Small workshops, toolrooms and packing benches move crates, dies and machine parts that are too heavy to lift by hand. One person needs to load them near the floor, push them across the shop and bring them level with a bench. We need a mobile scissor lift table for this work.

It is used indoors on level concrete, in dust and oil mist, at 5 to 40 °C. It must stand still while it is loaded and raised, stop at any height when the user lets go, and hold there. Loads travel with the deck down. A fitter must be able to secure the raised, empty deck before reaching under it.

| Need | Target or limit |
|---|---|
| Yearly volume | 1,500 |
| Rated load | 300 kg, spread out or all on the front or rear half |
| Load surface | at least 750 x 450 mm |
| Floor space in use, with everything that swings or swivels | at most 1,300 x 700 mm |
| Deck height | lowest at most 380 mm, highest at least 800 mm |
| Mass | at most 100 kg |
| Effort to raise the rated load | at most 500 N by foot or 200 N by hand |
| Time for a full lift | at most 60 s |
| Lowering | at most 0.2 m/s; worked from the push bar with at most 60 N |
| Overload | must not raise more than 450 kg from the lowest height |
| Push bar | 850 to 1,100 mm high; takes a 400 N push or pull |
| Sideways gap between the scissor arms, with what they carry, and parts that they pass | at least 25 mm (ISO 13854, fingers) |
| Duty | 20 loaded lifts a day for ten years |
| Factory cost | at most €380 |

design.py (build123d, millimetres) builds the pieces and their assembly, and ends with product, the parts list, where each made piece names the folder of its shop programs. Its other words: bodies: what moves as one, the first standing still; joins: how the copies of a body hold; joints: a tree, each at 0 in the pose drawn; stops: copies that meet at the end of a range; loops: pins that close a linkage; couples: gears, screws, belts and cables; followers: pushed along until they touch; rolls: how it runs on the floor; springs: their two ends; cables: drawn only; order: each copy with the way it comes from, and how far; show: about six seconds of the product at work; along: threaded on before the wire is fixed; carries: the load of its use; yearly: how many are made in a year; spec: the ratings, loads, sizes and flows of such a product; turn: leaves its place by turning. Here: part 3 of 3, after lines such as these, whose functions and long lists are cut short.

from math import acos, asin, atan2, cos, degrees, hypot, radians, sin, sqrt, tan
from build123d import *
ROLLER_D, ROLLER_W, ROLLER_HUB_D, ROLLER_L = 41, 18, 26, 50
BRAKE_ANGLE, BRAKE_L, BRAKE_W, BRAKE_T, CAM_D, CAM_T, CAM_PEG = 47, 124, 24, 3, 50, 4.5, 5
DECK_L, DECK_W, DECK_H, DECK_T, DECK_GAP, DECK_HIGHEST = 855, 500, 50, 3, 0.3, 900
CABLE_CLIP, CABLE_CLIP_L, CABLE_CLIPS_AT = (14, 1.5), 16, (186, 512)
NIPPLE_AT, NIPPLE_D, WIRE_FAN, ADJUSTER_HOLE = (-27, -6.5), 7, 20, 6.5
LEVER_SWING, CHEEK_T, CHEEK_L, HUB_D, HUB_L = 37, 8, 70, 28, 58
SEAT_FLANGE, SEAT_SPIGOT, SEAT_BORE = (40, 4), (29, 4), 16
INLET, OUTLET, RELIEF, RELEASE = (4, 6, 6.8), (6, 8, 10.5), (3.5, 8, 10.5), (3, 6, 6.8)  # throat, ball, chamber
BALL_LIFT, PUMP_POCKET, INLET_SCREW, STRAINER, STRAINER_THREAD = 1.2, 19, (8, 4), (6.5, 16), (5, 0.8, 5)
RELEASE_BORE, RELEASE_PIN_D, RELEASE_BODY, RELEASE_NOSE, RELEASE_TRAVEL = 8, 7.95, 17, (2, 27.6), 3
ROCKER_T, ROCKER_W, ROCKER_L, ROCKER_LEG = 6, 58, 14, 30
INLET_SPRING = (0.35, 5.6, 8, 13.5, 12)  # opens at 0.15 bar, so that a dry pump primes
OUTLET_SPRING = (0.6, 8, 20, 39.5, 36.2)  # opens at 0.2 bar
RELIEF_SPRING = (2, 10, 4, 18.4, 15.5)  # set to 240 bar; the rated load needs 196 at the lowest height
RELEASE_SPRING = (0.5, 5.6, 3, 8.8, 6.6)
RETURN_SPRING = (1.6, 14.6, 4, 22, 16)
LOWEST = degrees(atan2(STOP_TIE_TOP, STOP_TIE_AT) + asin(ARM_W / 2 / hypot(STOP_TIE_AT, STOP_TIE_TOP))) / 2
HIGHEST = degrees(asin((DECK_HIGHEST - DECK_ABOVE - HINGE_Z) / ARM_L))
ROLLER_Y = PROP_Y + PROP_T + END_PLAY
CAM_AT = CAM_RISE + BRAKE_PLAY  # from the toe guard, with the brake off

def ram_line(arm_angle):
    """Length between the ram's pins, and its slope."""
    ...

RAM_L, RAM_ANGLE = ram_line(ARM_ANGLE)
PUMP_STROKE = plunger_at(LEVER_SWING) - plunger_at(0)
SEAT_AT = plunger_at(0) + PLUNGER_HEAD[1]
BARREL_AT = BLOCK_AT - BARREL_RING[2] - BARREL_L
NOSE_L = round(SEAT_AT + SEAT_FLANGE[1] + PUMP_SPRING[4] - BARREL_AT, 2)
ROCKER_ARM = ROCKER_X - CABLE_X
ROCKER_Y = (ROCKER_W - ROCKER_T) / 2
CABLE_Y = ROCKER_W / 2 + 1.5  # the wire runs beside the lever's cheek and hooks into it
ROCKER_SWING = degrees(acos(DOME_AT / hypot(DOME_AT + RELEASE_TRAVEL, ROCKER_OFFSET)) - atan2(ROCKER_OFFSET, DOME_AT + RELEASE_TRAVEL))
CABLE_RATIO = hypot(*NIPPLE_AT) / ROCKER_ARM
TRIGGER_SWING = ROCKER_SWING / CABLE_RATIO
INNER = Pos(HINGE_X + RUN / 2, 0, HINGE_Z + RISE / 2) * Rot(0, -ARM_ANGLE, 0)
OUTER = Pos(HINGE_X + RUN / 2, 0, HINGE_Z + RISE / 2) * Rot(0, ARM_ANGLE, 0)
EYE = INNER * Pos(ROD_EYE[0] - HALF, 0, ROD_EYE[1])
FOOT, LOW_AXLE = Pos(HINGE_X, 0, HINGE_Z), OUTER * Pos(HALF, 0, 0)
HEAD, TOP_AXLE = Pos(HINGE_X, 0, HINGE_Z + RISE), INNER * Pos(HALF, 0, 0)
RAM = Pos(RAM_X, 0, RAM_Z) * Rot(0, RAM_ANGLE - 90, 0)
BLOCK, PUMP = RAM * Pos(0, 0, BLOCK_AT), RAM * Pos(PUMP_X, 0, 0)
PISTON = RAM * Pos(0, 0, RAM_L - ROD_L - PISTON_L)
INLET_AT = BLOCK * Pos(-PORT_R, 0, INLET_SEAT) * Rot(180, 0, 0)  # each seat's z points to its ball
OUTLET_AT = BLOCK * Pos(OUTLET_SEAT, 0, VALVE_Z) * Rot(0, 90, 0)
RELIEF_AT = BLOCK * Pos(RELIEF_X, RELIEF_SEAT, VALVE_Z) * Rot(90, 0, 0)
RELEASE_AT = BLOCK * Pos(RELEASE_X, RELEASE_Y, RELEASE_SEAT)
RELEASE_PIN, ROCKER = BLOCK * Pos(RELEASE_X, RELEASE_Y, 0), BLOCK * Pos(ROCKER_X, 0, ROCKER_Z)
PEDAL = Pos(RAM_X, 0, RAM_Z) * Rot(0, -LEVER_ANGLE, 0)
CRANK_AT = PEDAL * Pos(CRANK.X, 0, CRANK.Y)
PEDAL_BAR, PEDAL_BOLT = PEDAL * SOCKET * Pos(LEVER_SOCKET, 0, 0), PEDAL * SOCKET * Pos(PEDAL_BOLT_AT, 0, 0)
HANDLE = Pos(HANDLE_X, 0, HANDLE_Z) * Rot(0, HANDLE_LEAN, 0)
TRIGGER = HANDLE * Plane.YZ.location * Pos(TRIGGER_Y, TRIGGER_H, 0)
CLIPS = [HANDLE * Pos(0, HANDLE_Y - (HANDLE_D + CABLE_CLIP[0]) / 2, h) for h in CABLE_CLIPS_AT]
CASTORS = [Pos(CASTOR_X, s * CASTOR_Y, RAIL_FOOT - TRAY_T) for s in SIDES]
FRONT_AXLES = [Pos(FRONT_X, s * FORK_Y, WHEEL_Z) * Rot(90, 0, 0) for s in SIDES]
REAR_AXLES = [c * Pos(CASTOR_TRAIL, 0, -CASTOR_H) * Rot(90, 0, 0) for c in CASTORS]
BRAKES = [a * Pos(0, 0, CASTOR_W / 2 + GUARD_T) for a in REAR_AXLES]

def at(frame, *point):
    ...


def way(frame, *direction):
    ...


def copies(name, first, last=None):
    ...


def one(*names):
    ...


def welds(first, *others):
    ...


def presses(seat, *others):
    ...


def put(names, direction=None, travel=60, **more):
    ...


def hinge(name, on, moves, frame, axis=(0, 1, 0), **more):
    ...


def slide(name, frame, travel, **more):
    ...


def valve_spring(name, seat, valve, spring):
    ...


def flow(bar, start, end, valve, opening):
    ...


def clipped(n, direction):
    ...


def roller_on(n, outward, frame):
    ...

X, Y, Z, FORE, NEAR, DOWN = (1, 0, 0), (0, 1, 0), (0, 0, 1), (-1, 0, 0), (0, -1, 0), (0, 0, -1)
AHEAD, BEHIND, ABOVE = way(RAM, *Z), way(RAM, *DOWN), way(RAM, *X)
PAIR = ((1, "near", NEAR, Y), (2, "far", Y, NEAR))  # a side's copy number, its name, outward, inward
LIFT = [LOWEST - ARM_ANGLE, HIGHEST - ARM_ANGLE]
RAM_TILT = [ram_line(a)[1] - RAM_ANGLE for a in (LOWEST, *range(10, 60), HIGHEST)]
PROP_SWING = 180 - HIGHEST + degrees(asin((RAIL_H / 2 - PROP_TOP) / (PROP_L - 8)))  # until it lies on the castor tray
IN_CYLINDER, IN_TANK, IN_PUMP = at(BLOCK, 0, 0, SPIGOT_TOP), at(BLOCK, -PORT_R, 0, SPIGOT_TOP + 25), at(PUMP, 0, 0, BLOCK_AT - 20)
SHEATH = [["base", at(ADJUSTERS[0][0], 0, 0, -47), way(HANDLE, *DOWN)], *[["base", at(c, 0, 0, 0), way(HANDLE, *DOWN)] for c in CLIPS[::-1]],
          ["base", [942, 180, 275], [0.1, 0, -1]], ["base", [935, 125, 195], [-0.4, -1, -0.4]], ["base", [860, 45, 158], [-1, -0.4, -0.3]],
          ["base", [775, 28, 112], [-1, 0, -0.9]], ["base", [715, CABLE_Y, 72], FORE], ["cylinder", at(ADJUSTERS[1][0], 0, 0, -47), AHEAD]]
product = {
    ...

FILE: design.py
    "bodies": {  # pivot pins, the centre shaft, spacers and clips are free to turn, but go with a neighbour
        "base": ["Rail-1"],
        "inner frame": [*copies("Arm", 2), *copies("Lift lug", 2), *copies("Centre tube", 2), *copies("Top axle", 2), *copies("Pivot bush", 4),
                        *copies("Spacer", 2), *copies("E-clip", 3, 6), "E-clip-11", *one("Lift beam", "Centre shaft", "Rod pin")],
        "outer frame": [*copies("Arm", 3, 4), *copies("Stub axle", 2), *copies("Prop clip", 2), *copies("Pivot bush", 5, 8),
                        *copies("E-clip", 2), *one("Stop tie", "Low tie")],
        "deck": ["Deck-1", *copies("Deck track", 2), *copies("Track tie", 4), *copies("Deck rib", 2), *copies("Hinge lug", 5, 8),
                 *copies("Hinge pin", 3, 4), *copies("E-clip", 9, 10)],
        **{f"roller {n}": [f"Roller-{n}", f"Long bush-{n}"] for n in (1, 2, 3, 4)},
        **{f"wheel {n}": [f"Tread-{n}", f"Wheel centre-{n}"] for n in (1, 2, 3, 4)},
        **{f"{name} prop": [f"Prop-{n}"] for n, name, *_ in PAIR},
        **{f"{name} castor": [f"Castor fork-{n}", f"Toe guard-{n}", f"Brake sleeve-{n}", f"Castor axle bolt-{n}", f"Axle nut-{n + 2}", f"Wheel bush-{n + 2}"]
           for n, name, *_ in PAIR},
        **{f"{name} brake": [f"Brake pedal-{n}"] for n, name, *_ in PAIR},
        **{f"{name} cam": [f"Brake cam-{n}", *copies("Brake pad", 2 * n - 1, 2 * n)] for n, name, *_ in PAIR},
        "pedal": [*copies("Lever cheek", 2), *copies("Pivot bush", 9, 10),
                  *one("Pump lever", "Lever hub", "Crank pin", "Crank clip", "Pedal bar", "Pedal grip", "Pedal bolt, thread lock")],
        "pump roller": one("Pump roller", "Crank bush"),
        "cylinder": [*copies("Ram leg", 2), *copies("Short bush", 2), *copies("Tank seal", 2), *copies("Screw plug", 2), *copies("Plug ring", 3),
                     "Cable adjuster-1", "Adjuster nut-2", "Adjuster lock nut-2",
                     *one("Valve block", "Cable anchor", "Cylinder seal", "Cylinder", "Reservoir", "Fill plug", "Cylinder cap", "Rod seal", "Rod wiper",
                          "Pump barrel", "Barrel ring", "Plunger seal", "Plunger wiper", "Inlet screw", "Strainer", "Relief screw", "Cap nut", "Restrictor",
                          "Rocker pin", "Pump spring", "Inlet spring", "Outlet spring", "Relief spring", "Release spring", "Return spring")],
        "rod": [*one("Piston", "Piston seal", "Piston rod"), "Long bush-5"],
        "plunger": one("Plunger", "Spring seat"),
        "inlet ball": ["Small ball-1"], "release ball": ["Small ball-2"], "outlet ball": ["Large ball-1"], "relief ball": ["Large ball-2"],
        "release pin": one("Release pin", "Release seal"),
        "release lever": one("Release lever"),
        "trigger": one("Trigger", "Cable nipple"),
    },
    "joins": [  # MIG welds; TIG on the handle
        *[w for n in (1, 2) for w in (
            *welds(f"Rail-{n}", "Front beam-1", "Front plate-1", "End plate-1", "Rear beam-1", f"Rail stiffener-{n}", "Castor tray-1"),
            *welds("Front beam-1", f"Outer fork leg-{n}", f"Inner fork leg-{n}", f"Hinge lug-{2 * n - 1}", f"Hinge lug-{2 * n}"),
            *welds("Front plate-1", f"Hinge lug-{2 * n - 1}", f"Hinge lug-{2 * n}"),
            *welds(f"Front guard-{n}", f"Outer fork leg-{n}", f"Inner fork leg-{n}"),
            *welds("Rear beam-1", f"Rail stiffener-{n}", f"Ram lug-{n}"),
            *welds("Castor tray-1", f"Ram lug-{n}"), *welds("End plate-1", f"Handle bracket-{n}"),
            *welds(f"Arm-{n}", *copies("Centre tube", 2), "Lift beam-1", f"Top axle-{n}"), *welds("Lift beam-1", f"Lift lug-{n}"),
            *welds(f"Arm-{n + 2}", "Stop tie-1", "Low tie-1", f"Stub axle-{n}", f"Prop clip-{n}"),
            *welds("Deck-1", f"Deck track-{n}", f"Deck rib-{n}", f"Hinge lug-{2 * n + 3}", f"Hinge lug-{2 * n + 4}"),
            *welds("Deck rib-1", f"Hinge lug-{2 * n + 3}", f"Hinge lug-{2 * n + 4}"),
            *[w for tie in copies("Track tie", 2 * n - 1, 2 * n) for w in welds(tie, "Deck-1", f"Deck track-{n}")],
            *welds("Handle-1", f"Handle foot-{n}", f"Cable clip-{n}"),
            *welds(f"Lever cheek-{n}", "Pump lever-1", "Lever hub-1"), *welds("Valve block-1", f"Ram leg-{n}"),
            *presses(f"Ram leg-{n}", "Rocker pin-1", f"Short bush-{n}"), *presses("Lever hub-1", f"Pivot bush-{n + 8}"),
            *presses(f"Arm-{n}", f"Pivot bush-{n}", f"Pivot bush-{n + 2}"), *presses(f"Arm-{n + 2}", f"Pivot bush-{n + 4}", f"Pivot bush-{n + 6}"))],
        *[[f"Long bush-{n}", seat, "press"] for n, seat in enumerate([*copies("Roller", 4), "Piston rod-1"], 1)],
        *presses("Pump roller-1", "Crank bush-1"), *presses("Cylinder cap-1", "Rod wiper-1"), *presses("Pump barrel-1", "Plunger wiper-1"),
        *welds("Castor tray-1", "Rear beam-1", "End plate-1"),
        *welds("Handle-1", "Trigger bracket-1"), *welds("Ram leg-2", "Cable anchor-1"),
        ["Trigger pin-1", "Trigger bracket-1", "press"], ["Pedal grip-1", "Pedal bar-1", "press"], ["Fill plug-1", "Reservoir-1", "press"],
    ],
    "joints": [
        # Lift and rod are held by the oil that the outlet and release balls shut in
        hinge("lift", "base", "inner frame", FOOT, NEAR, range=LIFT, holds_by="load"),
        hinge("scissor", "inner frame", "outer frame", INNER, range=[2 * a for a in LIFT]),
        hinge("deck", "outer frame", "deck", HEAD, NEAR, range=LIFT),
        hinge("ram", "base", "cylinder", RAM, range=[min(RAM_TILT), max(RAM_TILT)]),
        slide("rod", PISTON, [ram_line(a)[0] - RAM_L for a in (LOWEST, HIGHEST)], holds_by="load"),
        hinge("pedal", "base", "pedal", PEDAL, range=[0, LEVER_SWING]),  # with the deck right down the stop comes 3 degrees sooner
        hinge("pump roller", "pedal", "pump roller", CRANK_AT),
        slide("plunger", PUMP * Pos(0, 0, SEAT_AT), [-0.5, PUMP_STROKE + 2]),  # the last 2 lie beyond the pedal's stop
        hinge("trigger", "base", "trigger", TRIGGER, way(TRIGGER, *DOWN), range=[0, TRIGGER_SWING], holds_by="hand"),
        hinge("release lever", "cylinder", "release lever", ROCKER, NEAR, range=[0, ROCKER_SWING]),
        slide("release pin", RELEASE_PIN, [0, RELEASE_TRAVEL + 1]),  # the last 1 lies beyond the trigger's stop
        slide("release ball", RELEASE_AT, [0, 2.1]),
        # The oil lifts these balls against their springs, and no stop ends their lift
        *[slide(f"{name} ball", seat, [0, BALL_LIFT], holds_by="load") for name, seat in (("inlet", INLET_AT), ("outlet", OUTLET_AT), ("relief", RELIEF_AT))],
        *[hinge(f"roller {n}", "outer frame", f"roller {n}", LOW_AXLE) for n in (1, 2)],
        *[hinge(f"roller {n}", "inner frame", f"roller {n}", TOP_AXLE) for n in (3, 4)],
        *[j for n, name, *_ in PAIR for j in (
            hinge(f"{name} prop", "outer frame", f"{name} prop", LOW_AXLE, range=[0, PROP_SWING], after={"lift": LIFT[1]}),
            hinge(f"{name} castor", "base", f"{name} castor", CASTORS[n - 1], Z),
            hinge(f"wheel {n}", "base", f"wheel {n}", FRONT_AXLES[n - 1]),
            hinge(f"wheel {n + 2}", f"{name} castor", f"wheel {n + 2}", REAR_AXLES[n - 1]),
            hinge(f"{name} brake", f"{name} castor", f"{name} brake", BRAKES[n - 1], range=[0, 2 * BRAKE_ANGLE], holds_by=[f"Brake pedal-{n}", f"Brake cam-{n}"]),
            # The pads push the hub against the other fork leg, and are then squeezed 0.8; the wheel's 0.5 of side travel is left out
            {**slide(f"{name} cam", BRAKES[n - 1] * Rot(180, 0, 0), [0, CAM_AT]), "on": f"{name} castor"})],
    ],
    "loops": [  # the far rollers run in their channels as the near ones do, and all four have 1 of play
        {"between": ["base", "roller 1"], "type": "slot", "at": at(LOW_AXLE, 0, ROLLER_W / 2 - ROLLER_Y - ROLLER_L, 0), "axis": Y, "along": X},
        {"between": ["deck", "roller 3"], "type": "slot", "at": at(TOP_AXLE, 0, ROLLER_W / 2 - ROLLER_Y - ROLLER_L, 0), "axis": Y, "along": X},
        {"between": ["rod", "inner frame"], "at": at(EYE, 0, 0, 0), "axis": Y},
    ],
    "couples": [{"follows": "release lever", "drive": "trigger", "ratio": CABLE_RATIO, "cable": True}],  # a mean ratio, with no stretch
    "followers": [
        {"joint": "plunger", "between": ["Plunger-1", "Pump roller-1"], "toward": -1},
        {"joint": "release pin", "between": ["Release pin-1", "Release lever-1"], "toward": -1},
        {"joint": "release ball", "between": ["Small ball-2", "Release pin-1"], "toward": -1},
        *[{"joint": f"{name} cam", "between": [f"Brake cam-{n}", f"Brake pedal-{n}"], "toward": -1} for n, name, *_ in PAIR],
    ],
    "stops": [
        {"joint": "lift", "at": LIFT[0], "between": ["Arm-1", "Stop tie-1"]},
        {"joint": "lift", "at": LIFT[1], "between": ["Piston-1", "Cylinder cap-1"]},
        {"joint": "pedal", "at": 0, "between": ["Pump lever-1", "End plate-1"]},
        {"joint": "pedal", "at": LEVER_SWING, "between": ["Spring seat-1", "Pump barrel-1"]},
        *[{"joint": f"{name} prop", "at": angle, "between": [f"Prop-{n}", rest]}
          for n, name, *_ in PAIR for angle, rest in ((0, f"Prop clip-{n}"), (PROP_SWING, "Castor tray-1"))],
        {"joint": "trigger", "at": 0, "between": ["Trigger-1", "Trigger bracket-1"]},
        {"joint": "trigger", "at": TRIGGER_SWING, "between": ["Release pin-1", "Valve block-1"]},
    ],
    "springs": [
        {"copy": "Pump spring-1", "from": ["plunger", at(PUMP, 0, 0, SEAT_AT + SEAT_FLANGE[1])], "to": ["cylinder", at(PUMP, 0, 0, BARREL_AT + NOSE_L)]},
        {"copy": "Return spring-1", "from": ["release pin", at(RELEASE_PIN, 0, 0, -RETURN_SPRING[4])], "to": ["cylinder", at(RELEASE_PIN, 0, 0, 0)]},
        valve_spring("Inlet", INLET_AT, INLET, INLET_SPRING), valve_spring("Outlet", OUTLET_AT, OUTLET, OUTLET_SPRING),
        valve_spring("Relief", RELIEF_AT, RELIEF, RELIEF_SPRING), valve_spring("Release", RELEASE_AT, RELEASE, RELEASE_SPRING),
    ],
    "cables": [  # one bought release cable, with both its ends made up; the guard sleeve is slid into the clips last
        {"d": 1.5, "finish": "steel", "through": [["trigger", at(TRIGGER, *NIPPLE_AT, 0), way(HANDLE, *DOWN)], *SHEATH,
                                                  ["release lever", at(ROCKER, -ROCKER_ARM, CABLE_Y, -2), AHEAD],
                                                  ["release lever", at(ROCKER, -ROCKER_ARM, ROCKER_Y - ROCKER_T, 0), NEAR]]},
        {"d": 6, "finish": "black rubber", "through": SHEATH},
        {"d": 10, "finish": "black rubber",  # guard sleeve, held in the clips
         "through": [["base", at(c, 0, 0, s * (CABLE_CLIP_L / 2 + 2)), way(HANDLE, *DOWN)] for c, s in zip(CLIPS[::-1], (1, -1))]},
    ],
    "rolls": {"along": X, "wheels": [[f"wheel {n}", f"Tread-{n}"] for n in (1, 2, 3, 4)]},
    "order": [  # each frame is welded, reamed and coated before anything is fitted to it; oil and cable are left out of these steps
        put("Front beam-1"), put(copies("Rail", 2), Z), put(copies("Rail stiffener", 2), DOWN), put("Rear beam-1", DOWN),
        put("Castor tray-1", DOWN), put(copies("Ram lug", 2), DOWN), put(one("Front plate", "End plate"), Z), put(copies("Hinge lug", 4), Z),
        put(copies("Outer fork leg", 2) + copies("Inner fork leg", 2), DOWN), put(copies("Front guard", 2), FORE), put(copies("Handle bracket", 2), X),
        {"group": "outer frame", "steps": [
            put(copies("Arm", 3, 4)), put(one("Stop tie", "Low tie"), way(OUTER, *Z)), put(copies("Prop clip", 2), way(OUTER, *DOWN)),
            *[put(f"Stub axle-{n}", i, 85) for n, _, _, i in PAIR], *[put([f"Pivot bush-{n + 4}", f"Pivot bush-{n + 6}"], o) for n, _, o, _ in PAIR],
            *[s for n, _, o, _ in PAIR for s in (put(f"Prop-{n}", o, 75, turn={"at": at(LOW_AXLE, 0, 0, 0), "axis": Y, "angle": 20}),
                                                 *roller_on(n, o, OUTER))]]},
        put("@outer frame", Z, 100, turn={"at": at(LOW_AXLE, 0, 0, 0), "axis": Z, "angle": 38}),
        *[s for n in (1, 2) for s in (
            {"group": f"castor {n}", "steps": [
                put([f"Castor plate-{n}", f"Castor fork-{n}"]), put([f"{p}-{n + 2}" for p in ("Tread", "Wheel centre", "Wheel bush")], DOWN, 100),
                put(f"Toe guard-{n}", DOWN, 100), put(f"Castor axle bolt-{n}", Y, 100),
                put([f"Brake cam-{n}", f"Brake pedal-{n}", f"Brake sleeve-{n}", *copies("Brake pad", 2 * n - 1, 2 * n)], NEAR), put(f"Axle nut-{n + 2}", NEAR)]},
            put(f"@castor {n}", DOWN), put([f"{p}-{n}" for p in ("Tread", "Wheel centre", "Wheel bush")], DOWN, 100),
            put(f"Front axle bolt-{n}", NEAR, 90), put(f"Axle nut-{n}", Y))],
        put(copies("Castor bolt", 8), Z, 70), put(copies("Lock nut", 8), DOWN, 18),
        {"group": "inner frame", "steps": [
            put("Lift beam-1"), put(copies("Lift lug", 2), way(INNER, *Z)), put("Arm-1", NEAR), put(copies("Centre tube", 2), Y), put("Arm-2", Y),
            *[put(f"Top axle-{n}", o) for n, _, o, _ in PAIR],
            *[s for n, _, o, _ in PAIR for s in (put([f"Pivot bush-{n}", f"Pivot bush-{n + 2}"], o), *roller_on(n + 2, o, INNER))]]},
        put("@inner frame", Z, 500), put(copies("Spacer", 2), Z), put("Centre shaft-1", NEAR, 350), clipped(5, way(INNER, *FORE)), clipped(6, way(INNER, *FORE)),
        *[s for n, _, o, _ in PAIR for s in (put(f"Hinge pin-{n}", o, 145), clipped(n + 6, X))],
        {"group": "hydraulic unit", "steps": [
            put("Valve block-1"), put(copies("Ram leg", 2), BEHIND), put("Cable anchor-1", way(RAM, *FORE)),
            *[put(f"Short bush-{n}", o) for n, _, o, _ in PAIR], put("Strainer-1", AHEAD),
            put("Small ball-2", AHEAD), put("Release spring-1", AHEAD), put("Restrictor-1", AHEAD),
            put("Large ball-1", ABOVE), put("Outlet spring-1", ABOVE), put("Plug ring-1", ABOVE), put("Screw plug-1", ABOVE),
            put("Plug ring-2", Y), put("Screw plug-2", Y),
            put("Large ball-2", NEAR), put("Relief spring-1", NEAR), put("Relief screw-1", NEAR), put("Plug ring-3", NEAR), put("Cap nut-1", NEAR),
            put("Small ball-1", BEHIND), put("Inlet spring-1", BEHIND), put("Inlet screw-1", BEHIND), put("Barrel ring-1", BEHIND),
            {"group": "barrel", "steps": [put("Pump barrel-1"), put("Plunger seal-1", BEHIND, 15), put("Plunger wiper-1", BEHIND, 15)]},
            put("@barrel", BEHIND), put("Pump spring-1", BEHIND, 100),
            {"group": "plunger", "steps": [put("Plunger-1"), put("Spring seat-1", AHEAD, 80)]}, put("@plunger", BEHIND, 110),
            {"group": "release pin", "steps": [put("Release pin-1"), put("Return spring-1", AHEAD), put("Release seal-1", AHEAD, 25)]}, put("@release pin", BEHIND),
            put("Release lever-1", ABOVE, 80), put("Rocker pin-1", NEAR, 90),
            put("Cylinder seal-1", AHEAD), put("Tank seal-1", AHEAD, 15), put("Cylinder-1", AHEAD),
            {"group": "rod", "steps": [put("Piston rod-1"), put("Long bush-5", NEAR), put("Piston-1", BEHIND), put("Piston seal-1", BEHIND, 15)]}, put("@rod", AHEAD, 150),
            put("Reservoir-1", AHEAD, 400),
            {"group": "cap", "steps": [put("Cylinder cap-1"), put("Tank seal-2", BEHIND, 15), put("Rod seal-1", AHEAD, 18), put("Rod wiper-1", AHEAD, 15)]},
            put("@cap", AHEAD, 180),
            put("Fill plug-1", ABOVE, 20), put("Adjuster nut-2", BEHIND, 20), put("Cable adjuster-1", BEHIND, 35), put("Adjuster lock nut-2", AHEAD, 20)]},
        # The unit is filled on the bench and pumped out, then stood block end up and bled at the outlet valve's plug as its rod is pushed home
        {"put": ["@hydraulic unit"], "path": [way(RAM, 0, 0, -70), [0, 0, -300]]},
        put("Rod pin-1", NEAR, 65), clipped(11, way(INNER, *Z)),
        {"group": "pump lever", "steps": [
            put("Pump lever-1"), put("Lever cheek-1", NEAR), put("Lever cheek-2", Y), put("Lever hub-1", NEAR),
            *[put(f"Pivot bush-{n + 8}", o) for n, _, o, _ in PAIR],
            {"group": "pump roller", "steps": [put("Pump roller-1"), put("Crank bush-1", NEAR)]}, put("@pump roller", DOWN), put("Crank pin-1", NEAR), put("Crank clip-1", way(PEDAL, *FORE), 20)]},
        {"put": ["@pump lever"], "path": [[30, 0, -30], [100, 0, -100]]}, put("Ram pin-1", NEAR, 120), clipped(12, DOWN),
        {"group": "deck", "steps": [
            put("Deck-1"), put("Deck rib-2", DOWN), put(copies("Deck track", 2), DOWN), put(copies("Track tie", 4), DOWN),
            # The lugs are welded to their rib and reamed in line; the rib then goes into the deck with a mandrel through them
            {"group": "hinge rib", "steps": [put("Deck rib-1"), put(copies("Hinge lug", 5, 8), X)]}, put("@hinge rib", DOWN)]},
        {"put": ["@deck"], "turn": {"at": at(TOP_AXLE, 0, 0, 0), "axis": Y, "angle": 12}, "path": [way(Rot(0, 12, 0), 330, 0, 0), way(Rot(0, 12, 0), 0, 0, 150)]},
        *[s for n, _, _, i in PAIR for s in (put(f"Hinge pin-{n + 2}", path=[[0, 50 * i[1], 0], [0, 0, -40], [-120, 0, 0]]), clipped(n + 8, DOWN))],
        {"group": "handle", "steps": [
            put("Handle-1"), put(copies("Handle foot", 2), way(HANDLE, *DOWN)), put(copies("Cable clip", 2), NEAR), put("Trigger bracket-1", way(HANDLE, 0, -1, -1)),
            put("Guard panel-1", way(HANDLE, *FORE)), put(copies("Panel screw", 4), way(HANDLE, *FORE)),
            put("Adjuster nut-1", way(HANDLE, *DOWN), 20), put("Sheath ferrule-1", way(HANDLE, *DOWN), 20), put("Adjuster lock nut-1", way(HANDLE, *Z), 15),
            {"group": "trigger", "steps": [put("Trigger-1"), put("Cable nipple-1", way(HANDLE, *FORE), 20)]},
            {"put": ["@trigger"], "path": [way(HANDLE, 0, -6, 7), way(HANDLE, 0, -60, 0)]}, put("Trigger pin-1", way(HANDLE, *X))]},
        put("@handle", way(HANDLE, *Z)), put(copies("Handle washer", 2), way(HANDLE, *DOWN)),
        put(copies("Handle bolt, thread lock", 2), way(HANDLE, *DOWN)),
        put("Pedal bar-1", way(PEDAL_BAR, *X)), put("Pedal bolt, thread lock-1", NEAR), put("Pedal grip-1", NEAR, 130),
    ],
    "show": [
        {"move": {"near brake": 2 * BRAKE_ANGLE, "far brake": 2 * BRAKE_ANGLE}, "seconds": 0.5},
        *[{"move": {"pedal": pedal, "lift": LIFT[1] * k / 3}, "seconds": 0.5} for k in (1, 2, 3) for pedal in (LEVER_SWING, 0)],
        {"move": {"trigger": TRIGGER_SWING}, "seconds": 0.4}, {"move": {"lift": LIFT[0]}, "seconds": 2},
        {"move": {"trigger": 0}, "seconds": 0.3}, {"move": {"near brake": 0, "far brake": 0}, "seconds": 0.5}, {"move": {"roll": -250}, "seconds": 1},
    ],
    "carries": [{"on": ["Deck-1"], "newtons": 2943}],  # for level floors: with the rated load at full height it tips at about 9 degrees
    "spec": {
        "size": [None, DECK_W, 975], "grams": 88000,
        "work": [{"drive": "pedal", "by": "foot", "out": "plunger", "travel": 24, "newtons": 3950},
                 {"drive": "trigger", "by": "hand", "out": "release ball", "travel": 2, "newtons": 140}],
        "loads": [{"in": "Cylinder-1", "bar": 240}, {"in": "Pump barrel-1", "bar": 240}, {"joint": "pedal", "newtons": 800}],  # a body's weight
        "flows": [
            flow(240, IN_CYLINDER, IN_TANK, "trigger", TRIGGER_SWING), flow(240, IN_PUMP, IN_CYLINDER, "outlet ball", BALL_LIFT),
            flow(1, IN_TANK, IN_PUMP, "inlet ball", BALL_LIFT), flow(240, IN_PUMP, IN_TANK, "relief ball", BALL_LIFT)],
    },
}
